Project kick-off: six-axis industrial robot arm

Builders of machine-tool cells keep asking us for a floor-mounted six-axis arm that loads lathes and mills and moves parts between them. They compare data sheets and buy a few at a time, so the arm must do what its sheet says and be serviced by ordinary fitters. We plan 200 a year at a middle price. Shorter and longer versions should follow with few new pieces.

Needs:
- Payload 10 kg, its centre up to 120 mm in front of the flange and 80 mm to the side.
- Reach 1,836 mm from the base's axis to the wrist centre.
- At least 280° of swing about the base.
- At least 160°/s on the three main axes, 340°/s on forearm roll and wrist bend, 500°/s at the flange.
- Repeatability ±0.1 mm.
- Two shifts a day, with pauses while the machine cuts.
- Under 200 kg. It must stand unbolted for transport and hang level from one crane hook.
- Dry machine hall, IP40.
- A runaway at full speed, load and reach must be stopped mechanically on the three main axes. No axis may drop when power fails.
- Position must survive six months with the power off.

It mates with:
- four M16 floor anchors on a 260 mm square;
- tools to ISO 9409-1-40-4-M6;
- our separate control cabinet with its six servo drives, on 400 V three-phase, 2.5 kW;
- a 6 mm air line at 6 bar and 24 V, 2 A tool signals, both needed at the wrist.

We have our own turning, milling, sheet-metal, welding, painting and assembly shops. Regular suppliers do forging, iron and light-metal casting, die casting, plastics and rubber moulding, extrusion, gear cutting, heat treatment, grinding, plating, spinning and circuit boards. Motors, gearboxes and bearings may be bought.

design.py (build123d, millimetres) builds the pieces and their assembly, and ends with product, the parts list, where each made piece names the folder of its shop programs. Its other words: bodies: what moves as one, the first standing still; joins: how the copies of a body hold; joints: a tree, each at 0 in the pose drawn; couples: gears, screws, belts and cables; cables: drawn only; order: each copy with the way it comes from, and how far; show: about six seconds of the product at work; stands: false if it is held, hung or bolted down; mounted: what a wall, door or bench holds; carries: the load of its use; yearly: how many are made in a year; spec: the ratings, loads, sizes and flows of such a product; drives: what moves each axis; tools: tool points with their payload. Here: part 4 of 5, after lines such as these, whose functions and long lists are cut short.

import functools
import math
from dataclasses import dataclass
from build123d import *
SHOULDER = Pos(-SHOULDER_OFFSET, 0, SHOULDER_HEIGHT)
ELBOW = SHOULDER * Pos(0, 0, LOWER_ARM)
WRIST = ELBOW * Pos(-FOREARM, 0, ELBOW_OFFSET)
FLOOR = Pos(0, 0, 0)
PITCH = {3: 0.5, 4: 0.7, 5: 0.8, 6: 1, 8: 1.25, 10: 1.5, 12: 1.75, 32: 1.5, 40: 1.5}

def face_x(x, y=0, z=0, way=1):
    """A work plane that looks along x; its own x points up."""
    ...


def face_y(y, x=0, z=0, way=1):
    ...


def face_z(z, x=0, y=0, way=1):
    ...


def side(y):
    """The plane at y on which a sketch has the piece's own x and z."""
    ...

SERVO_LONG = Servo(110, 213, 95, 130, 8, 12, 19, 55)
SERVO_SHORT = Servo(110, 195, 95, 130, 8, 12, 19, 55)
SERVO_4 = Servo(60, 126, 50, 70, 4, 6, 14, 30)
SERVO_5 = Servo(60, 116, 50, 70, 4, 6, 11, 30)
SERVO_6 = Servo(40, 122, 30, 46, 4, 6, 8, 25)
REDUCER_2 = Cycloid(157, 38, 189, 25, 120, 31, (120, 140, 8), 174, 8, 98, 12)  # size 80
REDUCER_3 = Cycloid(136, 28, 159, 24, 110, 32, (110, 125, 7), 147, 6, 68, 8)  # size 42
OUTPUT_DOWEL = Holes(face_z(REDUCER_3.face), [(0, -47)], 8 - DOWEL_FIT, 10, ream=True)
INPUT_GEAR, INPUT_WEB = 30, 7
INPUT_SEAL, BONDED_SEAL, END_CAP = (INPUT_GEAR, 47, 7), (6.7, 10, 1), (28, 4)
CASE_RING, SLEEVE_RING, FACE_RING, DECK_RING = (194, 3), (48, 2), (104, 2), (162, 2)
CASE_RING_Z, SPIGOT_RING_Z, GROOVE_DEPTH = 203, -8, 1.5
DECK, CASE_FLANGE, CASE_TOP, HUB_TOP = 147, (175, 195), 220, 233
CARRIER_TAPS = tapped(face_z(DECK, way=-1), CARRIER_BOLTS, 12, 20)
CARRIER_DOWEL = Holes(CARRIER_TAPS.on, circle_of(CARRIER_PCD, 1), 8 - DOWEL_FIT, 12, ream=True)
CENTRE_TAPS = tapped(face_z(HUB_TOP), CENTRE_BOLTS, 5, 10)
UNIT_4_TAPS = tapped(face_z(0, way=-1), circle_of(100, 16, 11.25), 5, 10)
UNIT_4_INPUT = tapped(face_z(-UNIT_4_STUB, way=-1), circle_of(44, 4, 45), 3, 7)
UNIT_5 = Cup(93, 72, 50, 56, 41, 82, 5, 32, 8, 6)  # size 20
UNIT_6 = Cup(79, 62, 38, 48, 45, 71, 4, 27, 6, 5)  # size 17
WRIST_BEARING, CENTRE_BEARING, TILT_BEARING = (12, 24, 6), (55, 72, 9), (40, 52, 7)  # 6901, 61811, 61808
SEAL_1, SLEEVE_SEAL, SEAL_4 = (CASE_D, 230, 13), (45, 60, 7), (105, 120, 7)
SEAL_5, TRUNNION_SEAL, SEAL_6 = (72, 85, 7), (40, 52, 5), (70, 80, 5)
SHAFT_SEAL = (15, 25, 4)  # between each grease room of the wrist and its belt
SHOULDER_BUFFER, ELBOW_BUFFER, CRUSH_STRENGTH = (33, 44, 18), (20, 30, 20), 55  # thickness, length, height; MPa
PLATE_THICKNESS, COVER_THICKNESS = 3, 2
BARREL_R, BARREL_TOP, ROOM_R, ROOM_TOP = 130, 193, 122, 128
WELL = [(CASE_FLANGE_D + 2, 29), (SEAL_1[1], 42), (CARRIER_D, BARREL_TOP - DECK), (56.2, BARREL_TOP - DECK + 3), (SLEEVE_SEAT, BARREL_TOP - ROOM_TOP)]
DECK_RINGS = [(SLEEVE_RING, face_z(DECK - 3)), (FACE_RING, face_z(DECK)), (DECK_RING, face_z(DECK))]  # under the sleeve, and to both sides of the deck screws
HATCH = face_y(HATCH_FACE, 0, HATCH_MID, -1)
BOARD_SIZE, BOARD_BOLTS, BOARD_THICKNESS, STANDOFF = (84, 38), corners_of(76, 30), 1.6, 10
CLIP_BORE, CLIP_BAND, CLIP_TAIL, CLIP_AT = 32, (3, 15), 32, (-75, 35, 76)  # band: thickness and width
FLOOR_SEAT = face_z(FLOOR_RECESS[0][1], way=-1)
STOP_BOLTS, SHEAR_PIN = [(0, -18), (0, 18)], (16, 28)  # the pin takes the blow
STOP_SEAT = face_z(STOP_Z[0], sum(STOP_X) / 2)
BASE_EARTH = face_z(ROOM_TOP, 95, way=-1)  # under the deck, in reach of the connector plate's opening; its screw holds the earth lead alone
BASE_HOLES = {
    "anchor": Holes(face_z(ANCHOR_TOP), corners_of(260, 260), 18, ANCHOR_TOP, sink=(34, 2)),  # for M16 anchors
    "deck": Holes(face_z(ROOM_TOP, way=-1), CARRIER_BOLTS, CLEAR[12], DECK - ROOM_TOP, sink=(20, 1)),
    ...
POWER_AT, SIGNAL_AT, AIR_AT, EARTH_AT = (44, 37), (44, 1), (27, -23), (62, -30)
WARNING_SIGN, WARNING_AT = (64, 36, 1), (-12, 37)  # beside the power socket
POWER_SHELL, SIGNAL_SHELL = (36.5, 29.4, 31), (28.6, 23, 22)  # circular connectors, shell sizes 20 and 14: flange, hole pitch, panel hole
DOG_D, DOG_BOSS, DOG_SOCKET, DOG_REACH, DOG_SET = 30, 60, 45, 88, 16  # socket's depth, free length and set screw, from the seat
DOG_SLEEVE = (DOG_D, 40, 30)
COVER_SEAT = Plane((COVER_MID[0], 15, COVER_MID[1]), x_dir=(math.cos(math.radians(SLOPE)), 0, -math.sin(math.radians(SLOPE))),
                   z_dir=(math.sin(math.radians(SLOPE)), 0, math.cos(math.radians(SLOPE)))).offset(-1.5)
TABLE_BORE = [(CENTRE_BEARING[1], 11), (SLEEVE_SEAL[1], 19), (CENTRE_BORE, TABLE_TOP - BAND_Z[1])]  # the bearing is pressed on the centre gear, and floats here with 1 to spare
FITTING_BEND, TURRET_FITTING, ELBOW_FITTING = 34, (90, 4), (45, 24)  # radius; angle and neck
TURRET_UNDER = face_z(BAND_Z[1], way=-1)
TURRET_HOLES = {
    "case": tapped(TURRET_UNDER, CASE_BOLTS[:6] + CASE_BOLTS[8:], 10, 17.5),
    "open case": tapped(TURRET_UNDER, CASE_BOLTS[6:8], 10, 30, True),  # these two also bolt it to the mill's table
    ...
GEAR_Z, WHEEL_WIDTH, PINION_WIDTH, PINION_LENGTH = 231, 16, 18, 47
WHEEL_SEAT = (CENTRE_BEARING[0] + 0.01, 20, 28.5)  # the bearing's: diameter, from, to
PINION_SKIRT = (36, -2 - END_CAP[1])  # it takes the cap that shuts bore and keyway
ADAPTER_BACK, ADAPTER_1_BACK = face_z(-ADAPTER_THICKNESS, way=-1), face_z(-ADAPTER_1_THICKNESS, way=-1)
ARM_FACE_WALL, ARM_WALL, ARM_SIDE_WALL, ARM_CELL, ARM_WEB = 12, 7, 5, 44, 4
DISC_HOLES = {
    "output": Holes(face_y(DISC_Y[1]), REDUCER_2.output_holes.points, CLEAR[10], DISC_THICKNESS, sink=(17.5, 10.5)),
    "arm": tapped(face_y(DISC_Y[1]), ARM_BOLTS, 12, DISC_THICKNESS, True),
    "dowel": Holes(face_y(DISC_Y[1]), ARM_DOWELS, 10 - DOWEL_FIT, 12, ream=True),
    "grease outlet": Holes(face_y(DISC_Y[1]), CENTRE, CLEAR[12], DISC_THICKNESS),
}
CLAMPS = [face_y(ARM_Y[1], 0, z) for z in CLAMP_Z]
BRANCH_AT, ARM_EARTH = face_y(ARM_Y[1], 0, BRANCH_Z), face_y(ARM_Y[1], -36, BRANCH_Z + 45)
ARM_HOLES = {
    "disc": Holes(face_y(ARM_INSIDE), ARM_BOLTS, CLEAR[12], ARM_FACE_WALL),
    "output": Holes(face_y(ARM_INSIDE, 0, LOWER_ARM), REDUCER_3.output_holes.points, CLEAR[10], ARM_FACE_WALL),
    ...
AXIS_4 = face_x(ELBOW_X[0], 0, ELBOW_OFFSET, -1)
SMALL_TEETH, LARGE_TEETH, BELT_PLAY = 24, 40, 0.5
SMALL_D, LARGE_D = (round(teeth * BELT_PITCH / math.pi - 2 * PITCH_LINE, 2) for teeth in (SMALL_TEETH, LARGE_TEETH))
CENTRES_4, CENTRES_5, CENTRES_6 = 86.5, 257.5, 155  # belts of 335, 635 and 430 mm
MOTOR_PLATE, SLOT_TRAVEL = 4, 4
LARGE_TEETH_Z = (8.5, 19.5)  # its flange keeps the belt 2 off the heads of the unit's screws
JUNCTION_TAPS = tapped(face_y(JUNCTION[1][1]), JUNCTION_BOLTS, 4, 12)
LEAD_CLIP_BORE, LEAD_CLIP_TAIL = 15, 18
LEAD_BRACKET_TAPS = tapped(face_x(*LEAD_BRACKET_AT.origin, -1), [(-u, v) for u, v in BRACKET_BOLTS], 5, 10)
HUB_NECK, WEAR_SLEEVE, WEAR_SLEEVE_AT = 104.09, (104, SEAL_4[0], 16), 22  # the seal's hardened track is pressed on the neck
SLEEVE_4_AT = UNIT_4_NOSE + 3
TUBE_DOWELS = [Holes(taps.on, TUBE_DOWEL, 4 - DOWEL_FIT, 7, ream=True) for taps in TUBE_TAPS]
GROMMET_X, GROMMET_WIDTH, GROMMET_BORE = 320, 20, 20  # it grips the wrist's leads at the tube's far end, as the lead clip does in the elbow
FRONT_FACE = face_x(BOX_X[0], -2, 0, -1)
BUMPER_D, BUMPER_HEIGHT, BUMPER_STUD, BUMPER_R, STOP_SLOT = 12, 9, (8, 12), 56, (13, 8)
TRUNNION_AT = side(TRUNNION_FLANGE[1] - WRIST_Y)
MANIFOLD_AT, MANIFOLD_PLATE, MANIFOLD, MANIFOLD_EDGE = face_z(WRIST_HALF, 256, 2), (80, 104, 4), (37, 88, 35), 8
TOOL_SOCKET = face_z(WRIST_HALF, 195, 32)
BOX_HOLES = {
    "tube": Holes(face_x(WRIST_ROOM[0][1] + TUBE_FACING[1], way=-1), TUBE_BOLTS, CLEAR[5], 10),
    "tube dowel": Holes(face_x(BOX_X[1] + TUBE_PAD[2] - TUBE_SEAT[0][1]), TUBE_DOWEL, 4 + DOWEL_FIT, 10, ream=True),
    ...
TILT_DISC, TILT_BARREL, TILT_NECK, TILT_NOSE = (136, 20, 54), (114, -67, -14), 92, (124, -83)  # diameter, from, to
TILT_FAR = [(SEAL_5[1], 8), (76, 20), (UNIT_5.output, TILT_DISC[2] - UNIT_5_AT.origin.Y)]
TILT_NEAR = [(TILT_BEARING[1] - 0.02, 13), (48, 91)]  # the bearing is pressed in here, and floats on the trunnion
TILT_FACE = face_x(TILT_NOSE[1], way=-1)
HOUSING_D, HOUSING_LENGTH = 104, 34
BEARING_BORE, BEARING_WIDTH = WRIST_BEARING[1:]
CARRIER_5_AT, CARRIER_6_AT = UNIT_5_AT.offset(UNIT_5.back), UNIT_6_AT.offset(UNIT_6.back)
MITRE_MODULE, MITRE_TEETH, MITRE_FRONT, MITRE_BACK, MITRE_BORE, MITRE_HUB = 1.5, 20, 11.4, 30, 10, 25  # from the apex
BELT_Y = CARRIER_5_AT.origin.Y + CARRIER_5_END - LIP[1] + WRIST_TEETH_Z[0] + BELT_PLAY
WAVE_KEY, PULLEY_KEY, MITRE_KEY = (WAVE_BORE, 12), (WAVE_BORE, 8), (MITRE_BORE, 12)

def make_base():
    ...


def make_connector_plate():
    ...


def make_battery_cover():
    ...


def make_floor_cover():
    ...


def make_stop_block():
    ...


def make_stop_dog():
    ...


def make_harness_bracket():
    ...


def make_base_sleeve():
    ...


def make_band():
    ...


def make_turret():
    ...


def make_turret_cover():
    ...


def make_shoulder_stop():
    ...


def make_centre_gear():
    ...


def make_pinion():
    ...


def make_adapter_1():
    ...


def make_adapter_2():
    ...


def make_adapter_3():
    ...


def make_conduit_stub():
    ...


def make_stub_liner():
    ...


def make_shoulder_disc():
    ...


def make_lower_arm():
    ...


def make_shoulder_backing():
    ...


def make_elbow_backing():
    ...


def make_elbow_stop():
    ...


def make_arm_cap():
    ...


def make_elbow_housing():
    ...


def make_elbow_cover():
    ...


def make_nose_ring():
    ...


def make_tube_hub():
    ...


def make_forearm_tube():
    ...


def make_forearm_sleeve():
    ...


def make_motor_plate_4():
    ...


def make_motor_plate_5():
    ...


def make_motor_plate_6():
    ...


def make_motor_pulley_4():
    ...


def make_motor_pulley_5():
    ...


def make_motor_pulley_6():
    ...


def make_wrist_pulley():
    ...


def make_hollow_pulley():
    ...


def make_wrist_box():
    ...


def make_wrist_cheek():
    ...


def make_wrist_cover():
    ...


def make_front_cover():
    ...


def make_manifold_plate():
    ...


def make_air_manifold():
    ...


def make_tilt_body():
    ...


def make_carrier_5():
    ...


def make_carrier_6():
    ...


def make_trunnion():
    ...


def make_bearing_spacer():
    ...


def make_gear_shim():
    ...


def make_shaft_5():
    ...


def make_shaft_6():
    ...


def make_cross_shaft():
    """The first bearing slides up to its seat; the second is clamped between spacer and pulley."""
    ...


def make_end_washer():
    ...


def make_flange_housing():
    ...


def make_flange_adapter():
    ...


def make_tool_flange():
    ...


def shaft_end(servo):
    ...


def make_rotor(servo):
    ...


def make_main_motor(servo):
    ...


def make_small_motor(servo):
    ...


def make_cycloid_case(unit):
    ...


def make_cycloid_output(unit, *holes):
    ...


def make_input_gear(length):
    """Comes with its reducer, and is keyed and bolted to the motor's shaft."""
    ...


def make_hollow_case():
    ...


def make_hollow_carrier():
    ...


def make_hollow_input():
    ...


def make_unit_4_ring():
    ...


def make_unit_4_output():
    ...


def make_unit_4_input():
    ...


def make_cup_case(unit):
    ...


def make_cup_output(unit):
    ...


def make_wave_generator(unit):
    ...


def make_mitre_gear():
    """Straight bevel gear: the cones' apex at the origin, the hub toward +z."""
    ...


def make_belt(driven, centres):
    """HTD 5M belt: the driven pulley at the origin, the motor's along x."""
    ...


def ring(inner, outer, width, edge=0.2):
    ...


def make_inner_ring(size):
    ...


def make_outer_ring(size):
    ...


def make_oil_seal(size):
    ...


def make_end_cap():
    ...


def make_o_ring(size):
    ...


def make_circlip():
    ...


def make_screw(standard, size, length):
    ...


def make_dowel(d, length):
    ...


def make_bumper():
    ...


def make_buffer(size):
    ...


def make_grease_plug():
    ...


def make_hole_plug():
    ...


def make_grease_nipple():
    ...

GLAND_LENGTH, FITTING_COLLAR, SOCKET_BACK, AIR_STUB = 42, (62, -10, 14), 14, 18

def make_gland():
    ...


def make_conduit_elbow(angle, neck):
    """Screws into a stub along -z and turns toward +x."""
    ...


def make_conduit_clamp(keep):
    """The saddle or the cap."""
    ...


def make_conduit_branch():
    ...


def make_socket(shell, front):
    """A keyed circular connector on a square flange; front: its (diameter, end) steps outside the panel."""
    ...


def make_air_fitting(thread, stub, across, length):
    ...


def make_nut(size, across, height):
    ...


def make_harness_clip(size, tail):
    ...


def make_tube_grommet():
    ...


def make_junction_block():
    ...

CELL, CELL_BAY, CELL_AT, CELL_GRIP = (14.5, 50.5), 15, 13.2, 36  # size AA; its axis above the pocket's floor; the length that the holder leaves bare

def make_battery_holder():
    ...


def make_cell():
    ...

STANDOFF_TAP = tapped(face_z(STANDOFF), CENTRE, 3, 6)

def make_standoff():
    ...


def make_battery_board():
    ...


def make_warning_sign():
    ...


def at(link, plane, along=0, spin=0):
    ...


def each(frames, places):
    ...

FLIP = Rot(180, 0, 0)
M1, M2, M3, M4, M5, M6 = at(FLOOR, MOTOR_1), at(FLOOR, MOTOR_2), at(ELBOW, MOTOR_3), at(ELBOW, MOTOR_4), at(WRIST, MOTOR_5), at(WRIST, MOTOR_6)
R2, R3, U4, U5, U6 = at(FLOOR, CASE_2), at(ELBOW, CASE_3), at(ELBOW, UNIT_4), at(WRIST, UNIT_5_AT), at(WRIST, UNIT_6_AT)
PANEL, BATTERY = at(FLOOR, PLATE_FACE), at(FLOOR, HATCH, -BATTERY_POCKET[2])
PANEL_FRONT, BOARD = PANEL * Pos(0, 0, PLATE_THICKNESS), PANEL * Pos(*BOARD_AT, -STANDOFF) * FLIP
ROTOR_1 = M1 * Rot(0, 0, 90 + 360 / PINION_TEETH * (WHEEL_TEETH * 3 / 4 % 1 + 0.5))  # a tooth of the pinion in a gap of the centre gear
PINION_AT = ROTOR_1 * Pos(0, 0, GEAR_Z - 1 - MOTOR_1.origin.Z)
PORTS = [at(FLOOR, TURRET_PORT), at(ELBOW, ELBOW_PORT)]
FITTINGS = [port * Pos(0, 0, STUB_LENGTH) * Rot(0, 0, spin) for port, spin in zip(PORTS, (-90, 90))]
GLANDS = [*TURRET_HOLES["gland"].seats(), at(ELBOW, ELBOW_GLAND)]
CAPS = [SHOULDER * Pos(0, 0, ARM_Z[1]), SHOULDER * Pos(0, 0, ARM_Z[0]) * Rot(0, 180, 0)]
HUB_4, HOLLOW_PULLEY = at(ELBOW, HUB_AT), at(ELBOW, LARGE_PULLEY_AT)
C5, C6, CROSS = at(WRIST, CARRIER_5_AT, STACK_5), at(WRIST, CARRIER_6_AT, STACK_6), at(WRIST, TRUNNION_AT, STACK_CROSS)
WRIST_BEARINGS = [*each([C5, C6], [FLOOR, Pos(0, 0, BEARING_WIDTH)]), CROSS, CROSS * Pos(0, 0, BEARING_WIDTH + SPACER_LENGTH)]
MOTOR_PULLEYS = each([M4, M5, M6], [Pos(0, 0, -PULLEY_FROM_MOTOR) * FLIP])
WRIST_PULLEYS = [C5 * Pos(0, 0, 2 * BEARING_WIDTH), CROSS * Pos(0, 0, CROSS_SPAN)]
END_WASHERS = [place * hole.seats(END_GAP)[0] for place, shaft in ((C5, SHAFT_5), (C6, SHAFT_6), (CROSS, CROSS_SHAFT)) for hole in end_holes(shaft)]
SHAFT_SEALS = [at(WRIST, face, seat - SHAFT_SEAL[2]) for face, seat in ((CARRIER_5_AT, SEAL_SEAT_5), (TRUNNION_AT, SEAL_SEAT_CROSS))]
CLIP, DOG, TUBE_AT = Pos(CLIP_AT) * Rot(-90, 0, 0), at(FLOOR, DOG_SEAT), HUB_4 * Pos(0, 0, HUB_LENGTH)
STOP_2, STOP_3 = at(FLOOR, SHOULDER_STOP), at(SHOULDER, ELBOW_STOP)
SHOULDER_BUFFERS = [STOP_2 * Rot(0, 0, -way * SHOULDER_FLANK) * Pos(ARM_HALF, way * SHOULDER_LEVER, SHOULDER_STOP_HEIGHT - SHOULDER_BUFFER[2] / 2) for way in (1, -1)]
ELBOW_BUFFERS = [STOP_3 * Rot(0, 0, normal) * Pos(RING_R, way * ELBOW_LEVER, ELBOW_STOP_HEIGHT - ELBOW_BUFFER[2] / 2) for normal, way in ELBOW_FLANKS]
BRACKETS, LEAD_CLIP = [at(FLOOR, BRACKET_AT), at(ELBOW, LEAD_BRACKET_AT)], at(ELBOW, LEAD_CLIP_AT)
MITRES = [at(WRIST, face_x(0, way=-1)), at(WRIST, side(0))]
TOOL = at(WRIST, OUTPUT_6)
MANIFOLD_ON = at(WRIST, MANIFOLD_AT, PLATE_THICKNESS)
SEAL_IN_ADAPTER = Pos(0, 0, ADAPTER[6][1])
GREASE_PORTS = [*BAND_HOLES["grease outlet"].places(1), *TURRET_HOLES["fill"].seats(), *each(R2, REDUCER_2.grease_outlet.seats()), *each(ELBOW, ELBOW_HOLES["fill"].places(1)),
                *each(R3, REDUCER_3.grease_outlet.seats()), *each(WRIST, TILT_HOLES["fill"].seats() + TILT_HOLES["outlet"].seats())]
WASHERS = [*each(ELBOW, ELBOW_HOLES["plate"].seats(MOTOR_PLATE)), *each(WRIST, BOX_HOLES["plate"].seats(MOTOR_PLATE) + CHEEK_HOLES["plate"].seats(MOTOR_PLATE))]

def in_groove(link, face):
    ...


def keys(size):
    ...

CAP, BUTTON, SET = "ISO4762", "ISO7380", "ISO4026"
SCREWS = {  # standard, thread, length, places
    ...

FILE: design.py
    "Manifold plate screw": (CAP, 4, 10, each(WRIST, BOX_HOLES["manifold"].seats(PLATE_THICKNESS))),
    "Tool socket screw": (CAP, 3, 8, each(WRIST, BOX_HOLES["socket"].seats(3))),
}


def screws(name):
    *kind, places = SCREWS[name]
    return [place * make_screw(*kind) for place in places]


if __name__ == "__main__":
    long_motor, long_rotor, stub, gland = make_main_motor(SERVO_LONG), make_rotor(SERVO_LONG), make_conduit_stub(), make_gland()
    cap, cover, pulley, mitre, shim = make_arm_cap(), make_wrist_cover(), make_wrist_pulley(), make_mitre_gear(), make_gear_shim()
    plug, standoff, circlip, washer = make_hole_plug(), make_standoff(), make_circlip(), ring(5.3, 10, 1, 0.05)
    liner, grease_plug, end_washer, clamp, clamp_cap = make_stub_liner(), make_grease_plug(), make_end_washer(), make_conduit_clamp(Keep.BOTTOM), make_conduit_clamp(Keep.TOP)
    assembly = Compound(children=[
        FLOOR * make_base(),  # Base-1
        at(FLOOR, FLOOR_SEAT) * make_floor_cover(),  # Floor cover-1
        PANEL * make_connector_plate(),  # Connector plate-1
        PANEL_FRONT * Pos(*POWER_AT) * make_socket(POWER_SHELL, [(31, 12), (35, 24), (30, 28)]),  # Power socket-1
        PANEL_FRONT * Pos(*SIGNAL_AT) * make_socket(SIGNAL_SHELL, [(20, 16), (23, 34), (19, 48), (23, 57), (15, 68)]),  # Signal socket-1
        PANEL_FRONT * Pos(*AIR_AT) * make_air_fitting(12, AIR_STUB, 14, 34),  # Air inlet-1
        PANEL * Pos(*AIR_AT) * FLIP * make_nut(12, 18, 6),  # Air inlet nut-1
        PANEL * Pos(*EARTH_AT) * FLIP * make_nut(5, 8, 4.7),  # Earth nut-1
        PANEL_FRONT * Pos(*WARNING_AT) * make_warning_sign(),  # Warning sign-1
        at(FLOOR, HATCH) * make_battery_cover(),  # Battery cover-1
        BATTERY * make_battery_holder(),  # Battery holder-1
        BATTERY * Location(face_x(-CELL[1] / 2, 0, CELL_AT)) * make_cell(),  # Cell-1
        BOARD * make_battery_board(),  # Battery board-1
        *[BOARD * Pos(*point, -STANDOFF) * standoff for point in BOARD_BOLTS],  # Standoff
        *[place * make_harness_bracket() for place in BRACKETS],  # Harness bracket
        CLIP * make_harness_clip(CLIP_BORE, CLIP_TAIL),  # Harness clip-1
        LEAD_CLIP * make_harness_clip(LEAD_CLIP_BORE, LEAD_CLIP_TAIL),  # Lead clip-1
        in_groove(FLOOR, DECK_RINGS[0][1]) * make_o_ring(SLEEVE_RING),  # Sleeve O-ring-1
        in_groove(FLOOR, face_z(DECK)) * make_o_ring(DECK_RING),  # Deck O-ring-1
        at(FLOOR, STOP_SEAT) * make_stop_block(),  # Stop block-1
        BASE_HOLES["shear pin"].places(15)[0] * make_dowel(*SHEAR_PIN),  # Shear pin-1
        CARRIER_DOWEL.places(11)[0] * make_dowel(8, 20),  # Deck dowel-1
        BASE_HOLES["nipple"].seats()[0] * make_grease_nipple(),  # Grease nipple-1
        Pos(0, 0, DECK - 3) * make_base_sleeve(),  # Base sleeve-1
        Pos(0, 0, BARREL_TOP - WELL[1][1]) * make_oil_seal(SEAL_1),  # Oil seal 1-1
        FLOOR * make_hollow_carrier(),  # Reducer 1 carrier-1
        FLOOR * make_hollow_case(),  # Reducer 1 case-1
        FLOOR * make_hollow_input(),  # Reducer 1 input-1
        Pos(0, 0, CASE_RING_Z) * make_o_ring(CASE_RING),  # Case O-ring-1
        FLOOR * make_band(),  # Turret band-1
        *[place * make_dowel(8, 20) for place in TURRET_HOLES["dowel"].places(9)],  # Band dowel
        DOG * make_stop_dog(),  # Stop dog-1
        DOG * Pos(0, 0, DOG_REACH - DOG_SLEEVE[2]) * ring(*DOG_SLEEVE),  # Dog sleeve-1
        FLOOR * make_turret(),  # Turret-1
        at(FLOOR, COVER_SEAT) * make_turret_cover(),  # Turret cover-1
        Pos(0, 0, GEAR_Z) * make_centre_gear(),  # Centre gear-1
        Pos(0, 0, GEAR_Z + WHEEL_SEAT[1]) * make_inner_ring(CENTRE_BEARING),  # Centre bearing inner-1
        Pos(0, 0, GEAR_Z + WHEEL_SEAT[1]) * make_outer_ring(CENTRE_BEARING),  # Centre bearing outer-1
        at(FLOOR, TURRET_UNDER, -TABLE_BORE[1][1]) * make_oil_seal(SLEEVE_SEAL),  # Sleeve seal-1
        M1 * make_adapter_1(),  # Motor adapter 1-1
        M1 * long_motor,  # Motor 1 case-1
        ROTOR_1 * long_rotor,  # Motor 1 rotor-1
        PINION_AT * make_pinion(),  # Pinion-1
        *[motor * SEAL_IN_ADAPTER * make_oil_seal(INPUT_SEAL) for motor in (M1, M2, M3)],  # Motor seal
        PINION_AT * Pos(0, 0, PINION_SKIRT[1]) * make_end_cap(),  # Pinion cap-1
        *[in_groove(*where) * make_o_ring(FACE_RING) for where in ((M1, ADAPTER_1_BACK), (M2, ADAPTER_BACK), (M3, ADAPTER_BACK), (FLOOR, face_z(DECK)))],  # Face O-ring
        *[place * ring(*BONDED_SEAL) for place in each([M2, M3], shaft_end(SERVO_LONG).seats(INPUT_WEB))],  # Bonded seal
        R2 * Pos(0, 0, SPIGOT_RING_Z) * make_o_ring(REDUCER_2.o_ring),  # Reducer 2 O-ring-1
        R3 * Pos(0, 0, SPIGOT_RING_Z) * make_o_ring(REDUCER_3.o_ring),  # Reducer 3 O-ring-1
        M2 * make_adapter_2(),  # Motor adapter 2-1
        M2 * long_motor,  # Motor 2 case-1
        M2 * long_rotor,  # Motor 2 rotor-1
        M2 * make_input_gear(135),  # Reducer 2 input gear-1
        R2 * make_cycloid_case(REDUCER_2),  # Reducer 2 case-1
        R2 * make_cycloid_output(REDUCER_2),  # Reducer 2 output-1
        R2 * Pos(0, 0, REDUCER_2.nose - REDUCER_2.seal[2]) * make_oil_seal(REDUCER_2.seal),  # Oil seal 2-1
        *[place * gland for place in GLANDS],  # Cable gland
        *[place * stub for place in PORTS],  # Conduit stub
        *[place * liner for place in PORTS],  # Stub liner
        *[place * grease_plug for place in GREASE_PORTS],  # Grease plug
        FITTINGS[0] * make_conduit_elbow(*TURRET_FITTING),  # Turret fitting-1
        FITTINGS[1] * make_conduit_elbow(*ELBOW_FITTING),  # Elbow fitting-1
        STOP_2 * make_shoulder_stop(),  # Shoulder stop-1
        STOP_3 * make_elbow_stop(),  # Elbow stop-1
        *[place * make_dowel(12, 30) for place in each(SHOULDER, ARM_HOLES["stop dowel"].places(ARM_FACE_WALL))],  # Stop dowel
        *[place * make_buffer(SHOULDER_BUFFER) for place in SHOULDER_BUFFERS],  # Shoulder buffer
        *[place * make_buffer(ELBOW_BUFFER) for place in ELBOW_BUFFERS],  # Elbow buffer
        WRIST * BOX_HOLES["bumper"].seats()[0] * make_bumper(),  # Bumper-1
        SHOULDER * make_shoulder_disc(),  # Shoulder disc-1
        *[place * make_dowel(10, 20) for place in each(SHOULDER, DISC_HOLES["dowel"].places(11))],  # Arm dowel
        SHOULDER * make_lower_arm(),  # Lower arm-1
        at(SHOULDER, ARM_HOLES["disc"].on) * make_shoulder_backing(),  # Shoulder backing plate-1
        at(SHOULDER, ARM_HOLES["output"].on) * make_elbow_backing(),  # Elbow backing plate-1
        R3 * OUTPUT_DOWEL.places(9)[0] * make_dowel(8, 16),  # Elbow dowel-1
        *[at(*where) * ring(5.3, 10, 1, 0.1) for where in ((SHOULDER, ARM_EARTH), (FLOOR, BASE_EARTH))],  # Earth washer
        *[place * cap for place in CAPS],  # Arm cap
        *[place * plug for place in each(SHOULDER, ARM_HOLES["access"].seats())],  # Hole plug
        *[at(SHOULDER, face) * clamp for face in CLAMPS],  # Conduit clamp
        *[at(SHOULDER, face) * clamp_cap for face in CLAMPS],  # Conduit clamp cap
        at(SHOULDER, BRANCH_AT) * make_conduit_branch(),  # Conduit branch-1
        R3 * make_cycloid_case(REDUCER_3),  # Reducer 3 case-1
        R3 * make_cycloid_output(REDUCER_3, OUTPUT_DOWEL),  # Reducer 3 output-1
        R3 * Pos(0, 0, REDUCER_3.nose - REDUCER_3.seal[2]) * make_oil_seal(REDUCER_3.seal),  # Oil seal 3-1
        M3 * make_input_gear(69),  # Reducer 3 input gear-1
        M3 * make_adapter_3(),  # Motor adapter 3-1
        M3 * make_main_motor(SERVO_SHORT),  # Motor 3 case-1
        M3 * make_rotor(SERVO_SHORT),  # Motor 3 rotor-1
        ELBOW * make_elbow_housing(),  # Elbow housing-1
        ELBOW * make_elbow_cover(),  # Elbow cover-1
        ELBOW * make_junction_block(),  # Junction block-1
        at(ELBOW, AXIS_4) * make_nose_ring(),  # Nose ring-1
        at(ELBOW, AXIS_4, 56 - SEAL_4[2]) * make_oil_seal(SEAL_4),  # Oil seal 4-1
        U4 * make_unit_4_ring(),  # Unit 4 circular spline-1
        U4 * make_unit_4_output(),  # Unit 4 flexspline-1
        U4 * make_unit_4_input(),  # Unit 4 wave generator-1
        HOLLOW_PULLEY * make_hollow_pulley(),  # Hollow pulley-1
        HOLLOW_PULLEY * Pos(0, 0, LARGE_TEETH_Z[0] + BELT_PLAY) * Rot(0, 0, 180) * make_belt(LARGE_D, CENTRES_4),  # Belt 4-1
        M4 * make_small_motor(SERVO_4),  # Motor 4 case-1
        M4 * make_rotor(SERVO_4),  # Motor 4 rotor-1
        M4 * Pos(0, 0, -MOTOR_PLATE) * make_motor_plate_4(),  # Motor plate 4-1
        MOTOR_PULLEYS[0] * make_motor_pulley_4(),  # Motor pulley 4-1
        HUB_4 * make_tube_hub(),  # Tube hub-1
        HUB_4 * Pos(0, 0, WEAR_SLEEVE_AT) * ring(*WEAR_SLEEVE, 0.15),  # Wear sleeve-1
        HUB_4 * Pos(0, 0, SLEEVE_4_AT) * FLIP * make_forearm_sleeve(),  # Forearm sleeve-1
        TUBE_AT * make_forearm_tube(),  # Forearm tube-1
        *[TUBE_AT * hole.places(6)[0] * make_dowel(4, 12) for hole in TUBE_DOWELS],  # Tube dowel
        at(WRIST, face_x(GROMMET_X)) * make_tube_grommet(),  # Tube grommet-1
        WRIST * make_wrist_box(),  # Wrist box-1
        WRIST * make_wrist_cheek(),  # Wrist cheek-1
        *[place * make_dowel(5, 16) for place in each(WRIST, BOX_HOLES["dowel"].places(8))],  # Cheek dowel
        *[place * cover for place in (WRIST, WRIST * FLIP)],  # Wrist cover
        at(WRIST, FRONT_FACE) * make_front_cover(),  # Front cover-1
        at(WRIST, MANIFOLD_AT) * make_manifold_plate(),  # Manifold plate-1
        MANIFOLD_ON * make_air_manifold(),  # Air manifold-1
        MANIFOLD_ON * FLIP * make_air_fitting(6, 6, 12, 16),  # Air fitting-1
        at(WRIST, TOOL_SOCKET) * make_socket(SIGNAL_SHELL, [(18, 11)]),  # Tool socket-1
        M5 * make_small_motor(SERVO_5),  # Motor 5 case-1
        M5 * make_rotor(SERVO_5),  # Motor 5 rotor-1
        M5 * Pos(0, 0, -MOTOR_PLATE) * make_motor_plate_5(),  # Motor plate 5-1
        M6 * make_small_motor(SERVO_6),  # Motor 6 case-1
        M6 * make_rotor(SERVO_6),  # Motor 6 rotor-1
        M6 * Pos(0, 0, -MOTOR_PLATE) * make_motor_plate_6(),  # Motor plate 6-1
        MOTOR_PULLEYS[1] * make_motor_pulley_5(),  # Motor pulley 5-1
        MOTOR_PULLEYS[2] * make_motor_pulley_6(),  # Motor pulley 6-1
        *[place * pulley for place in WRIST_PULLEYS],  # Wrist pulley
        at(WRIST, face_y(BELT_Y)) * make_belt(SMALL_D, CENTRES_5),  # Belt 5-1
        at(WRIST, side(-BELT_Y)) * make_belt(SMALL_D, CENTRES_6),  # Belt 6-1
        U5 * make_cup_case(UNIT_5),  # Unit 5 circular spline-1
        U5 * make_cup_output(UNIT_5),  # Unit 5 flexspline-1
        U5 * make_wave_generator(UNIT_5),  # Unit 5 wave generator-1
        at(WRIST, CARRIER_5_AT) * make_carrier_5(),  # Bearing carrier 5-1
        C5 * make_shaft_5(),  # Input shaft 5-1
        at(WRIST, TRUNNION_AT) * make_trunnion(),  # Trunnion-1
        CROSS * make_cross_shaft(),  # Cross shaft-1
        CROSS * Pos(0, 0, BEARING_WIDTH) * make_bearing_spacer(),  # Bearing spacer-1
        *[place * make_inner_ring(WRIST_BEARING) for place in WRIST_BEARINGS],  # Wrist bearing inner
        *[place * make_outer_ring(WRIST_BEARING) for place in WRIST_BEARINGS],  # Wrist bearing outer
        *[place * circlip for place in (C5, C6, CROSS)],  # Circlip
        *[place * make_oil_seal(SHAFT_SEAL) for place in SHAFT_SEALS],  # Shaft seal
        *keys(WAVE_KEY),  # Key
        *keys(PULLEY_KEY),  # Pulley key
        *keys(MITRE_KEY),  # Mitre key
        *[place * end_washer for place in END_WASHERS],  # End washer
        *[place * mitre for place in MITRES],  # Mitre gear
        *[place * Pos(0, 0, MITRE_BACK) * shim for place in MITRES],  # Gear shim
        WRIST * make_tilt_body(),  # Tilt body-1
        at(WRIST, face_y(TILT_DISC[2] - TILT_FAR[0][1])) * make_oil_seal(SEAL_5),  # Oil seal 5-1
        at(WRIST, side(TILT_BARREL[1]), -TILT_NEAR[0][1]) * make_inner_ring(TILT_BEARING),  # Tilt bearing inner-1
        at(WRIST, side(TILT_BARREL[1]), -TILT_NEAR[0][1]) * make_outer_ring(TILT_BEARING),  # Tilt bearing outer-1
        at(WRIST, side(TILT_BARREL[1]), TILT_BEARING[2] - TILT_NEAR[0][1]) * make_oil_seal(TRUNNION_SEAL),  # Trunnion seal-1
        U6 * make_cup_case(UNIT_6),  # Unit 6 circular spline-1
        U6 * make_cup_output(UNIT_6),  # Unit 6 flexspline-1
        U6 * make_wave_generator(UNIT_6),  # Unit 6 wave generator-1
        at(WRIST, CARRIER_6_AT) * make_carrier_6(),  # Bearing carrier 6-1
        C6 * make_shaft_6(),  # Input shaft 6-1
        at(WRIST, TILT_FACE) * make_flange_housing(),  # Flange housing-1
        at(WRIST, TILT_FACE, HOUSING_LENGTH - SEAL_6[2]) * make_oil_seal(SEAL_6),  # Oil seal 6-1
        TOOL * make_flange_adapter(),  # Flange adapter-1
        TOOL * make_tool_flange(),  # Tool flange-1
        *[place * washer for place in WASHERS],  # Plate washer
        *screws("Deck screw"),  # Deck screw
        *screws("Floor cover screw"),  # Floor cover screw
        *screws("Panel screw"),  # Panel screw
        *screws("Panel socket screw"),  # Panel socket screw
        *screws("Earth screw"),  # Earth screw
        *screws("Base earth screw"),  # Base earth screw
        *screws("Battery cover screw"),  # Battery cover screw
        *screws("Holder screw"),  # Holder screw
        *screws("Board screw"),  # Board screw
        *screws("Bracket screw"),  # Bracket screw
        *screws("Clip screw"),  # Clip screw
        *screws("Stop block screw"),  # Stop block screw
        *screws("Stop dog screw"),  # Stop dog screw
        *screws("Shoulder stop screw"),  # Shoulder stop screw
        *screws("Elbow stop screw"),  # Elbow stop screw
        *screws("Case 1 screw"),  # Case 1 screw
        *screws("Band screw"),  # Band screw
        *screws("Centre gear screw"),  # Centre gear screw
        *screws("Pinion set screw"),  # Pinion set screw
        *screws("Motor 1 screw"),  # Motor 1 screw
        *screws("Motor 2 screw"),  # Motor 2 screw
        *screws("Motor 3 screw"),  # Motor 3 screw
        *screws("Adapter 2 screw"),  # Adapter 2 screw
        *screws("Adapter 3 screw"),  # Adapter 3 screw
        *screws("Input gear screw"),  # Input gear screw
        *screws("Case 2 screw"),  # Case 2 screw
        *screws("Case 3 screw"),  # Case 3 screw
        *screws("Turret cover screw"),  # Turret cover screw
        *screws("Turret stub screw"),  # Turret stub screw
        *screws("Disc screw"),  # Disc screw
        *screws("Arm screw"),  # Arm screw
        *screws("Elbow screw"),  # Elbow screw
        *screws("Arm earth screw"),  # Arm earth screw
        *screws("Cap screw"),  # Cap screw
        *screws("Clamp screw"),  # Clamp screw
        *screws("Branch screw"),  # Branch screw
        *screws("Elbow stub screw"),  # Elbow stub screw
        *screws("Elbow cover screw"),  # Elbow cover screw
        *screws("Junction screw"),  # Junction screw
        *screws("Unit 4 screw"),  # Unit 4 screw
        *screws("Nose screw"),  # Nose screw
        *screws("Hollow pulley screw"),  # Hollow pulley screw
        *screws("Motor 4 screw"),  # Motor 4 screw
        *screws("Motor 5 screw"),  # Motor 5 screw
        *screws("Motor 6 screw"),  # Motor 6 screw
        *screws("Plate screw"),  # Plate screw
        *screws("Hub screw"),  # Hub screw
        *screws("Tube rear screw"),  # Tube rear screw
        *screws("Tube front screw"),  # Tube front screw
        *screws("Cheek screw"),  # Cheek screw
        *screws("Unit 5 screw"),  # Unit 5 screw
        *screws("Tilt screw"),  # Tilt screw
        *screws("Trunnion screw"),  # Trunnion screw
        *screws("Unit 6 screw"),  # Unit 6 screw
        *screws("Housing screw"),  # Housing screw
        *screws("Output 6 screw"),  # Output 6 screw
        *screws("Flange screw"),  # Flange screw
        *screws("Pulley set screw"),  # Pulley set screw
        *screws("End screw"),  # End screw
        *screws("Grease screw"),  # Grease screw
        *screws("Wrist cover screw"),  # Wrist cover screw
        *screws("Front cover screw"),  # Front cover screw
        *screws("Manifold screw"),  # Manifold screw
        *screws("Manifold plate screw"),  # Manifold plate screw
        *screws("Tool socket screw"),  # Tool socket screw
    ])


# ---------------------------------------------------------------- the product
WHITE, BLUE, GREY, BLACK = "#f1eedc paint", "#0f5fc8 paint", "#77776f paint", "#262626 paint"
IRON, CAST_ALU, ALU, SHEET_ALU, STEEL, C45, GEAR_STEEL = "ductile iron", "aluminium A356", "aluminium 6061-T6", "aluminium 5052-H32", "mild steel S235", "steel C45", "case-hardening steel 16MnCr5"


def threads_of(*sets):
    return [thread for holes in sets if holes.thread for thread in holes.threads()]


def male(d, length, pitch=None):
    return [{"male": True, "d": d, "pitch": pitch or PITCH[d], "from": [0, 0, 0], "to": [0, 0, -length]}]


def bought(name, finish, grams, threads=None, **more):
    return {"bought": name, "finish": finish, "grams": grams, **({"threads": threads} if threads else {}), **more}


def oil_seal(size, grams):
    return bought("rotary shaft oil seal {} x {} x {}, NBR".format(*size), "black rubber", grams, material="rubber NBR")


def crash_buffer(size, grams):
    title = "crash buffer {} x {} x {}, pre-crushed aluminium honeycomb of {} MPa with a polyamide face".format(*size, CRUSH_STRENGTH)
    return bought(title, "aluminium", grams, material=SHEET_ALU)


def copies(name, *numbers):
    """The copies with these numbers; with none, all of a set of screws."""
    return [f"{name}-{k}" for k in numbers or range(1, len(SCREWS[name][3]) + 1)]


def named(*names):
    """All copies of each set of screws, the one copy of each single piece."""
    return [copy for name in names for copy in (copies(name) if name in SCREWS else [name if name.rpartition("-")[2].isdigit() or name[0] == "@" else f"{name}-1"])]


MADE = {
    "Base": (IRON, WHITE), "Connector plate": (STEEL, "#5c5c5c paint"), "Battery cover": (STEEL, WHITE), "Floor cover": (SHEET_ALU, WHITE),
    "Stop block": (C45, "zinc steel"), "Harness bracket": (STEEL, "zinc steel"), "Stub liner": ("acetal (POM)", "white plastic"), "End washer": (STEEL, "steel"), "Base sleeve": (C45, "blackened steel"),
    "Turret band": (CAST_ALU, BLUE), "Stop dog": ("structural steel S355", "zinc steel"), "Turret": (IRON, WHITE), "Turret cover": (SHEET_ALU, WHITE), "Centre gear": (GEAR_STEEL, "steel"), "Pinion": (GEAR_STEEL, "steel"),
    "Motor adapter 1": (ALU, BLACK), "Motor adapter 2": (ALU, GREY), "Motor adapter 3": (ALU, WHITE), "Conduit stub": (ALU, "aluminium"),
    "Shoulder disc": (C45, GREY), "Lower arm": ("aluminium 6063-T6", WHITE), "Arm cap": (ALU, WHITE),
    "Shoulder stop": (C45, "zinc steel"), "Elbow stop": (ALU, WHITE), "Shoulder backing plate": (C45, "zinc steel"), "Elbow backing plate": (C45, "zinc steel"),
    "Elbow housing": (CAST_ALU, BLUE), "Elbow cover": (SHEET_ALU, BLUE), "Nose ring": (ALU, BLUE), "Hollow pulley": (ALU, "aluminium"), "Motor pulley 4": (ALU, "aluminium"),
    "Motor plate 4": (STEEL, "zinc steel"), "Motor plate 5": (STEEL, "zinc steel"), "Motor plate 6": (STEEL, "zinc steel"),
    "Tube hub": (ALU, WHITE), "Forearm sleeve": ("acetal (POM)", "white plastic"), "Forearm tube": (ALU, WHITE),
    "Wrist box": (CAST_ALU, WHITE), "Wrist cheek": (ALU, WHITE), "Wrist cover": ("ABS", "#0f5fc8 plastic"), "Front cover": (SHEET_ALU, WHITE), "Manifold plate": (SHEET_ALU, GREY), "Air manifold": (ALU, WHITE),
    "Wrist pulley": (ALU, "aluminium"), "Motor pulley 5": (ALU, "aluminium"), "Motor pulley 6": (ALU, "aluminium"), "Bearing carrier 5": (ALU, "aluminium"), "Bearing carrier 6": (ALU, "aluminium"), "Trunnion": (C45, "blackened steel"),
    "Input shaft 5": (C45, "steel"), "Input shaft 6": (C45, "steel"), "Cross shaft": (C45, "steel"), "Bearing spacer": (ALU, "aluminium"), "Gear shim": ("brass C360", "brass"),
    "Tilt body": (CAST_ALU, BLUE), "Flange housing": (ALU, WHITE), "Flange adapter": (C45, "blackened steel"), "Tool flange": (C45, "nickel"),
}
MOTORS = {  # watts, rated N m, highest rpm, grams of case and rotor, frame
    1: (1500, 4.8, 4000, 5900, 1500, SERVO_LONG), 2: (2500, 8, 4500, 6500, 1800, SERVO_LONG), 3: (1000, 3.2, 4000, 5000, 1200, SERVO_SHORT),
    4: (400, 1.27, 6000, 1350, 350, SERVO_4), 5: (200, 0.64, 6000, 1050, 250, SERVO_5), 6: (100, 0.32, 6000, 570, 110, SERVO_6),
}
BRAKES = {110: 10, 60: 1.3, 40: 0.32}  # holding torque by frame, N m
RATIO_1, RATIO_2, RATIO_3, RATIO_4, RATIO_5, RATIO_6 = 36.75, 141, 126, 50, 80, 50
REDUCERS = {
    1: f"hollow cycloidal reducer, size 100, {RATIO_1}:1, 980 N m, with main bearings for 2450 N m", 2: f"cycloidal reducer, size 80, {RATIO_2}:1, 784 N m, with main bearings",
    3: f"cycloidal reducer, size 42, {RATIO_3}:1, 412 N m, with main bearings", 4: f"sealed hollow strain wave reducer, size 32, {RATIO_4}:1, with crossed-roller bearing",
    5: f"cup strain wave reducer, size 20, {RATIO_5}:1, with crossed-roller bearing", 6: f"cup strain wave reducer, size 17, {RATIO_6}:1, with crossed-roller bearing",
}
PIECES = {name: {"folder": name.lower().replace(" ", "_"), "material": material, "finish": finish} for name, (material, finish) in MADE.items()}
PIECES["Battery board"] = {"folder": "battery_board", "material": "FR4", "finish": "green plastic"}

for number, (watts, torque, rpm, case_grams, rotor_grams, frame) in MOTORS.items():
    title = f"AC servo motor 400 V {watts} W, {torque} N m at 3000 rpm, {rpm} rpm at most, {frame.frame} frame, with 24 V brake of {BRAKES[frame.frame]} N m and 17-bit multi-turn encoder"
    PIECES[f"Motor {number} case"] = bought(title, BLACK, case_grams)
    PIECES[f"Motor {number} rotor"] = bought(title, "steel", rotor_grams, threads_of(shaft_end(frame)) if number < 4 else None)
PIECES |= {name: {"bought": f"{standard} M{size}x{length}", "finish": "blackened steel"} for name, (standard, size, length, _) in SCREWS.items()}
PIECES |= {
    "Reducer 1 carrier": bought(REDUCERS[1], "steel", 10400, threads_of(CARRIER_TAPS)),
    "Reducer 1 case": bought(REDUCERS[1], "blackened steel", 8400),
    "Reducer 1 input": bought(REDUCERS[1], "steel", 700, threads_of(CENTRE_TAPS)),
    "Reducer 2 case": bought(REDUCERS[2], "blackened steel", 4500),
    "Reducer 2 output": bought(REDUCERS[2], "steel", 4800, threads_of(REDUCER_2.output_holes, REDUCER_2.grease_outlet)),
    "Reducer 2 input gear": bought(REDUCERS[2], "steel", 550),
    "Reducer 3 case": bought(REDUCERS[3], "blackened steel", 3000),
    "Reducer 3 output": bought(REDUCERS[3], "steel", 3300, threads_of(REDUCER_3.output_holes, REDUCER_3.grease_outlet)),
    "Reducer 3 input gear": bought(REDUCERS[3], "steel", 230),
    "Unit 4 circular spline": bought(REDUCERS[4], "steel", 1600, threads_of(UNIT_4_TAPS)),
    "Unit 4 flexspline": bought(REDUCERS[4], "steel", 1000),
    "Unit 4 wave generator": bought(REDUCERS[4], "steel", 540, threads_of(UNIT_4_INPUT)),
    "Unit 5 circular spline": bought(REDUCERS[5], "steel", 600),
    "Unit 5 flexspline": bought(REDUCERS[5], "steel", 280, threads_of(UNIT_5.output_holes)),
    "Unit 5 wave generator": bought(REDUCERS[5], "steel", 100),
    "Unit 6 circular spline": bought(REDUCERS[6], "steel", 460),
    "Unit 6 flexspline": bought(REDUCERS[6], "steel", 160, threads_of(UNIT_6.output_holes)),
    "Unit 6 wave generator": bought(REDUCERS[6], "steel", 60),
    "Belt 4": bought("timing belt HTD 335-5M-9", "black rubber", 12, material="rubber CR"),
    "Belt 5": bought("timing belt HTD 635-5M-9", "black rubber", 23, material="rubber CR"),
    "Belt 6": bought("timing belt HTD 430-5M-9", "black rubber", 16, material="rubber CR"),
    "Mitre gear": bought("hardened mitre gear, module 1.5, 20 teeth, bore 10 with keyway", "steel", 55),
    "Key": bought("parallel key DIN 6885 A 4x4x12", "steel", 1.4),
    "Pulley key": bought("parallel key DIN 6885 A 4x4x8", "steel", 0.9),
    "Mitre key": bought("parallel key DIN 6885 A 3x3x12", "steel", 0.8),
    "Wrist bearing inner": bought("sealed ball bearing 6901-2RS, 12 x 24 x 6", "steel", 4),
    "Wrist bearing outer": bought("sealed ball bearing 6901-2RS, 12 x 24 x 6", "steel", 7),
    "Centre bearing inner": bought("sealed ball bearing 61811-2RS, 55 x 72 x 9", "steel", 30),
    "Centre bearing outer": bought("sealed ball bearing 61811-2RS, 55 x 72 x 9", "steel", 53),
    "Tilt bearing inner": bought("ball bearing 61808, 40 x 52 x 7", "steel", 12),
    "Tilt bearing outer": bought("ball bearing 61808, 40 x 52 x 7", "steel", 22),
    "Circlip": bought("internal circlip DIN 472 24x1.2", "blackened steel", 1.4, material="spring steel", flexible=True),
    "Oil seal 1": oil_seal(SEAL_1, 180), "Oil seal 2": oil_seal(REDUCER_2.seal, 55), "Oil seal 3": oil_seal(REDUCER_3.seal, 28),
    "Oil seal 4": oil_seal(SEAL_4, 32), "Oil seal 5": oil_seal(SEAL_5, 19), "Oil seal 6": oil_seal(SEAL_6, 10),
    "Motor seal": oil_seal(INPUT_SEAL, 12), "Sleeve seal": oil_seal(SLEEVE_SEAL, 15), "Trunnion seal": oil_seal(TRUNNION_SEAL, 7),
    "Shaft seal": oil_seal(SHAFT_SEAL, 3), "Wear sleeve": bought("shaft wear sleeve {} x {} x {}, hardened and ground".format(*WEAR_SLEEVE), "steel", 20),
    **{f"{name} O-ring": {"bought": "ORING {}x{}".format(*size), "material": "rubber NBR"}
       for name, size in (("Case", CASE_RING), ("Sleeve", SLEEVE_RING), ("Face", FACE_RING), ("Deck", DECK_RING), ("Reducer 2", REDUCER_2.o_ring), ("Reducer 3", REDUCER_3.o_ring))},
    "Pinion cap": bought("end cap seal {} x {}, NBR".format(*END_CAP), "black rubber", 5, material="rubber NBR"),
    "Bonded seal": bought("bonded sealing washer M6, {} x {} x {}".format(*BONDED_SEAL), "zinc steel", 0.3),
    "Grease plug": bought("taper screw plug DIN 906 M10x1", "blackened steel", 4, male(10, 8, 1)),
    "Earth nut": {"bought": "ISO4032 M5"}, "Air inlet nut": {"bought": "ISO4035 M12x1"},
    "Harness clip": bought("rubber-lined P-clip DIN 3016, 32 x 15", "zinc steel", 20),
    "Lead clip": bought("rubber-lined P-clip DIN 3016, 15 x 15", "zinc steel", 11),
    "Tube grommet": bought("split cable grommet for an 80 bore, EPDM", "black rubber", 110, material="rubber EPDM"),
    "Band dowel": {"bought": "ISO2338 8x20"}, "Arm dowel": {"bought": "ISO2338 10x20"}, "Cheek dowel": {"bought": "ISO2338 5x16"},
    "Deck dowel": {"bought": "ISO2338 8x20"}, "Elbow dowel": {"bought": "ISO2338 8x16"}, "Tube dowel": {"bought": "ISO2338 4x12"},
    "Stop dowel": {"bought": "ISO2338 12x30"}, "Shear pin": bought("hardened dowel pin ISO 8734 {}x{}".format(*SHEAR_PIN), "steel", 44),
    "Earth washer": bought("serrated contact washer M5", "zinc steel", 0.4),
    "Plate washer": {"bought": "ISO7089 M5"},
    "Bumper": bought("urethane-sleeved steel stop pin 12 x 9 with M8 stud", "blackened steel", 9, male(*BUMPER_STUD)),
    "Dog sleeve": bought("buffer sleeve {} x {} x {}, cast polyurethane rubber, 95 Shore A".format(*DOG_SLEEVE), "black rubber", 20, material="rubber"),
    "Shoulder buffer": crash_buffer(SHOULDER_BUFFER, 23), "Elbow buffer": crash_buffer(ELBOW_BUFFER, 11),
    "Hole plug": bought("snap-in hole plug 20", "white plastic", 1, material="LDPE"),
    "Grease nipple": bought("grease nipple DIN 71412 M8", "blackened steel", 7, male(8, 7)),
    "Cable gland": bought("cable gland M32x1.5 with two-hole insert", "white plastic", 38, male(32, 8), material="PA6"),
    "Turret fitting": bought("90 degree conduit fitting NW 29, swivel thread M40x1.5, with slit cord grip", "black plastic", 95, male(40, 12), material="PA6"),
    "Elbow fitting": bought("45 degree conduit fitting NW 29, swivel thread M40x1.5, with slit cord grip", "black plastic", 90, male(40, 12), material="PA6"),
    "Conduit clamp": bought("saddle of a split conduit clamp, NW 29", "light grey plastic", 35, material="PA6"),
    "Conduit clamp cap": bought("cap of a split conduit clamp, NW 29", "light grey plastic", 22, material="PA6"),
    "Conduit branch": bought("hinged T-branch for uncut conduit NW 29, with fixing foot", "black plastic", 24, material="PA6"),
    "Power socket": bought("circular bayonet power connector, layout 20-28, 28 crimp contacts of size 16, 500 V 13 A, square flange, keyed", "black plastic", 90),
    "Signal socket": bought("circular signal connector, shell 14, 19 poles, square flange, keyed, with its plug", "nickel", 130),
    "Tool socket": bought("circular signal connector, shell 14, 5 poles, 24 V 2 A, square flange, keyed", "nickel", 25),
    "Air inlet": bought("bulkhead air coupling M12x1 for 6 mm hose", "nickel", 35, male(12, AIR_STUB, 1)),
    "Air fitting": bought("push-in air fitting M6 for 6 mm hose", "nickel", 9, male(6, 6)),
    "Junction block": bought("distribution block with two earth terminals and keyed, latching crimp plugs: 12 poles 600 V 15 A for the phases, 5 poles for the brakes, "
                             "20 for the signals, four of 6 poles 600 V 9 A, four smaller ones of 6, and one of 4", "dark grey plastic", 300, threads_of(JUNCTION_TAPS, LEAD_BRACKET_TAPS)),
    "Battery holder": bought("open battery holder for one AA cell, with leads", "black plastic", 8),
    "Warning sign": bought("self-adhesive warning sign {} x {} x {}: connect power only while all four floor anchors are tight".format(*WARNING_SIGN), "#f2c400 plastic", 2.5, material="ABS"),
    "Cell": bought("lithium primary cell ER14505, size AA, 3.6 V 2.6 Ah", "nickel", 18),
    "Standoff": bought("tapped weld stud ISO 13918 IT M3 x 10", "steel", 1.3, threads_of(STANDOFF_TAP), material=STEEL),
}

X, Y, Z, BACK_X, BACK_Y, DOWN = [1, 0, 0], [0, 1, 0], [0, 0, 1], [-1, 0, 0], [0, -1, 0], [0, 0, -1]
HOLE_PLUGS = copies("Hole plug", *range(1, len(ARM_HOLES["access"].points) + 1))
STANDOFFS = copies("Standoff", 1, 2, 3, 4)
BODIES = {
    "base": ["Base-1"],
    "turret": named("Turret", "Turret band", "Reducer 1 case", "Case O-ring", *copies("Band dowel", 1, 2), "Stop dog", "Dog sleeve", "Stop dog screw", "Case 1 screw", "Band screw", "Turret cover",
                    "Turret cover screw", "Centre bearing outer", "Sleeve seal", "Motor adapter 1", "Motor 1 case", "Motor 1 screw", *copies("Motor seal", 1, 2), *copies("Face O-ring", 1, 2),
                    "Motor adapter 2", "Motor 2 case", "Motor 2 screw", "Adapter 2 screw", "Reducer 2 case", "Case 2 screw", "Oil seal 2", *copies("Cable gland", 1, 2), "Conduit stub-1",
                    "Turret stub screw", "Turret fitting", "Shoulder stop", "Shoulder stop screw", *copies("Shoulder buffer", 1, 2), *copies("Grease plug", 1, 2), "Reducer 2 O-ring", "Stub liner-1"),
    "centre gear": named("Centre gear", "Reducer 1 input", "Centre gear screw", "Centre bearing inner"),
    "rotor 1": named("Motor 1 rotor", "Pinion", "Pinion set screw", "Pinion cap"),
    "rotor 2": named("Motor 2 rotor", "Reducer 2 input gear", "Input gear screw-1", "Bonded seal-1"),
    "lower arm": named("Lower arm", "Shoulder disc", "Reducer 2 output", "Disc screw", *copies("Arm dowel", 1, 2), "Arm screw", *copies("Arm cap", 1, 2), "Cap screw",
                       *HOLE_PLUGS, *copies("Conduit clamp", 1, 2), *copies("Conduit clamp cap", 1, 2), "Clamp screw", "Reducer 3 output", "Elbow screw", "Elbow dowel",
                       "Shoulder backing plate", "Elbow backing plate", "Elbow stop", "Elbow stop screw", *copies("Stop dowel", 1, 2), *copies("Elbow buffer", 1, 2),
                       *copies("Grease plug", 3, 5), "Earth washer", "Arm earth screw", "Conduit branch", "Branch screw"),
    "elbow": named("Elbow housing", "Reducer 3 case", "Case 3 screw", "Oil seal 3", "Motor adapter 3", "Motor 3 case", "Motor 3 screw", "Adapter 3 screw", "Motor seal-3", "Face O-ring-3",
                   "Elbow cover", "Elbow cover screw", "Junction block", "Junction screw", "Nose ring", "Nose screw", "Oil seal 4", "Unit 4 circular spline", "Unit 4 screw", "Belt 4",
                   "Motor 4 case", "Motor plate 4", "Motor 4 screw", *copies("Plate screw", 1, 2, 3, 4), *copies("Plate washer", 1, 2, 3, 4), "Cable gland-3", "Conduit stub-2",
                   "Elbow stub screw", "Elbow fitting", "Grease plug-4", "Reducer 3 O-ring", "Stub liner-2",
                   "Harness bracket-2", *copies("Bracket screw", 3, 4), "Lead clip", "Clip screw-2"),
    "rotor 3": named("Motor 3 rotor", "Reducer 3 input gear", "Input gear screw-2", "Bonded seal-2"),
    "wave 4": named("Unit 4 wave generator", "Hollow pulley", "Hollow pulley screw"),
    "rotor 4": named("Motor 4 rotor", "Motor pulley 4", "Pulley set screw-1"),
    "forearm": named("Wrist box", "Unit 4 flexspline", "Tube hub", "Hub screw", "Forearm sleeve", "Forearm tube", "Tube grommet", "Tube rear screw", "Tube front screw", "Wrist cheek", "Cheek screw",
                     *copies("Cheek dowel", 1, 2), *copies("Wrist cover", 1, 2), "Wrist cover screw", "Front cover", "Front cover screw", "Manifold plate", "Air manifold",
                     "Air fitting", "Manifold screw", "Manifold plate screw", "Tool socket", "Tool socket screw", "Motor 5 case", "Motor plate 5", "Motor 5 screw", "Motor 6 case",
                     "Motor plate 6", "Motor 6 screw", *copies("Plate screw", *range(5, 13)), *copies("Plate washer", *range(5, 13)), "Belt 5", "Belt 6", "Unit 5 circular spline",
                     "Bearing carrier 5", "Unit 5 screw", "Trunnion", "Trunnion screw", *copies("Wrist bearing outer", 1, 2, 5, 6), *copies("Circlip", 1, 3), "Tilt bearing inner",
                     "Wear sleeve", *copies("Tube dowel", 1, 2), *copies("Shaft seal", 1, 2), "Grease screw", "Bumper"),
    "wave 5": named("Input shaft 5", "Unit 5 wave generator", "Key-1", *copies("Wrist bearing inner", 1, 2), "Wrist pulley-1", "Pulley key-1", *copies("End washer", 1, 2), *copies("End screw", 1, 2)),
    "rotor 5": named("Motor 5 rotor", "Motor pulley 5", "Pulley set screw-2"),
    "rotor 6": named("Motor 6 rotor", "Motor pulley 6", "Pulley set screw-3"),
    "cross shaft": named("Cross shaft", *copies("Wrist bearing inner", 5, 6), "Wrist pulley-2", "Pulley key-2", "Mitre gear-2", "Gear shim-2", "Mitre key-2", "Bearing spacer",
                         *copies("End washer", 5, 6), *copies("End screw", 5, 6)),
    "tilt body": named("Tilt body", "Unit 5 flexspline", "Tilt screw", "Oil seal 5", "Tilt bearing outer", "Trunnion seal", *copies("Grease plug", 6, 7), "Unit 6 circular spline", "Bearing carrier 6",
                       "Unit 6 screw", *copies("Wrist bearing outer", 3, 4), "Circlip-2", "Flange housing", "Housing screw", "Oil seal 6"),
    "wave 6": named("Input shaft 6", "Unit 6 wave generator", "Key-2", *copies("Wrist bearing inner", 3, 4), "Mitre gear-1", "Gear shim-1", "Mitre key-1",
                    *copies("End washer", 3, 4), *copies("End screw", 3, 4)),
    "flange": named("Tool flange", "Flange adapter", "Unit 6 flexspline", "Output 6 screw", "Flange screw"),
}


def hinge(name, on, moves, place, axis, span=None):
    return {"name": name, "type": "hinge", "on": on, "moves": moves, "at": list(place.position), "axis": axis, **({"range": list(span)} if span else {})}


def geared(follows, drive, ratio, *between, **more):
    return {"follows": follows, "drive": drive, "ratio": ratio, "between": named(*between), **more}


def belted(follows, drive, belt, *between):
    return {"follows": follows, "drive": drive, "between": named(*between), "belt": f"{belt}-1"}


def put(way, travel, *names, **more):
    return {"put": named(*names), "from": list(way), "travel": travel, **more}


def group(name, first, *steps):
    return {"group": name, "steps": [{"put": named(*first)}, *steps]}


def motor(number):
    return [f"Motor {number} case", f"Motor {number} rotor"]


def unit(number):
    return [f"Unit {number} circular spline", f"Unit {number} flexspline"]


def keyed(key, key_way, hub, end, way):
    return [{"put": [key], "path": [[3 * v for v in key_way], [20 * v for v in way]]}, *[put(way, 30, name) for name in (hub, f"End washer-{end}", f"End screw-{end}")]]


def buffers(name, places):
    return [put(-place.x_axis.direction, 4, f"{name}-{k}") for k, place in enumerate(places, 1)]


def bearing(number):
    return [f"Wrist bearing {part}-{number}" for part in ("inner", "outer")]


def main_drive(number):
    """A motor of axis 2 or 3 with its adapter, seals and input gear."""
    return [group(f"adapter {number}", [f"Motor adapter {number}"], put(BACK_Y, 30, f"Motor seal-{number}"), put(Y, 20, f"Face O-ring-{number}")),
            put(BACK_Y, 140, f"@adapter {number}"), put(BACK_Y, 140, f"Adapter {number} screw"),
            group(f"drive {number}", motor(number), put(Y, 70, f"Reducer {number} input gear"), put(Y, 110, f"Bonded seal-{number - 1}"), put(Y, 110, f"Input gear screw-{number - 1}")),
            put(BACK_Y, 180, f"@drive {number}"), put(BACK_Y, 230, f"Motor {number} screw")]


def belt_drive(number, way, pulley, screw, screw_way):
    return group(f"drive {number}", motor(number), put(way, 40, f"Motor plate {number}"), put([-v for v in way], 150, f"Motor {number} screw"), put(way, 30, pulley),
                 put(screw_way, 25, f"Pulley set screw-{screw}"))


def plate_screws(way, travel, first):
    return [put(way, travel, *copies(name, *range(first, first + 4))) for name in ("Plate washer", "Plate screw")]


# The harness is pulled in before grommet, glands, fittings, clamps and clip close on it. A belt is hooked on slack, one pulley after
# the other, and tightened at its motor plate. The base is on a turn-over stand until its floor cover is on. Motor 5 is plugged in through
# the box's open side, and motor 6 before its cheek is pushed home. Bearings are pressed on their shafts by the inner ring.
# The lead clip is closed behind the elbow, with the leads' coil drawn straight, and goes in with the distribution block.
# O-rings are stretched on, and circlips squeezed in
ORDER = [
    {"put": ["Base-1"]},
    put(Z, 70, "Sleeve O-ring", "Face O-ring-4", "Deck O-ring", "Shear pin"), put(Z, 70, "Oil seal 1", "Base sleeve"), put(BACK_Y, 30, "Grease nipple"),
    group("reducer 1", ["Reducer 1 carrier", "Reducer 1 case", "Reducer 1 input"], put(DOWN, 30, "Deck dowel"), put(Z, 50, "Case O-ring"), put(Z, 30, "Centre gear"),
          put(Z, 40, "Centre gear screw"), put(Z, 30, "Centre bearing inner", "Centre bearing outer")),
    group("turret", ["Turret"], put(DOWN, 40, "Sleeve seal"), put(DOWN, 30, *copies("Band dowel", 1, 2)),
          put(DOWN, 40, "Turret band"), put(DOWN, 70, "Band screw"), put(DOWN, 90, "@reducer 1"), put(DOWN, 130, "Case 1 screw")),
    put(Z, 160, "@turret"), put(DOWN, 170, "Deck screw"), put(DOWN, 140, "Harness bracket"), put(DOWN, 140, *copies("Bracket screw", 1, 2)),
    put(DOWN, 140, "Earth washer-2"), put(DOWN, 140, "Base earth screw"),
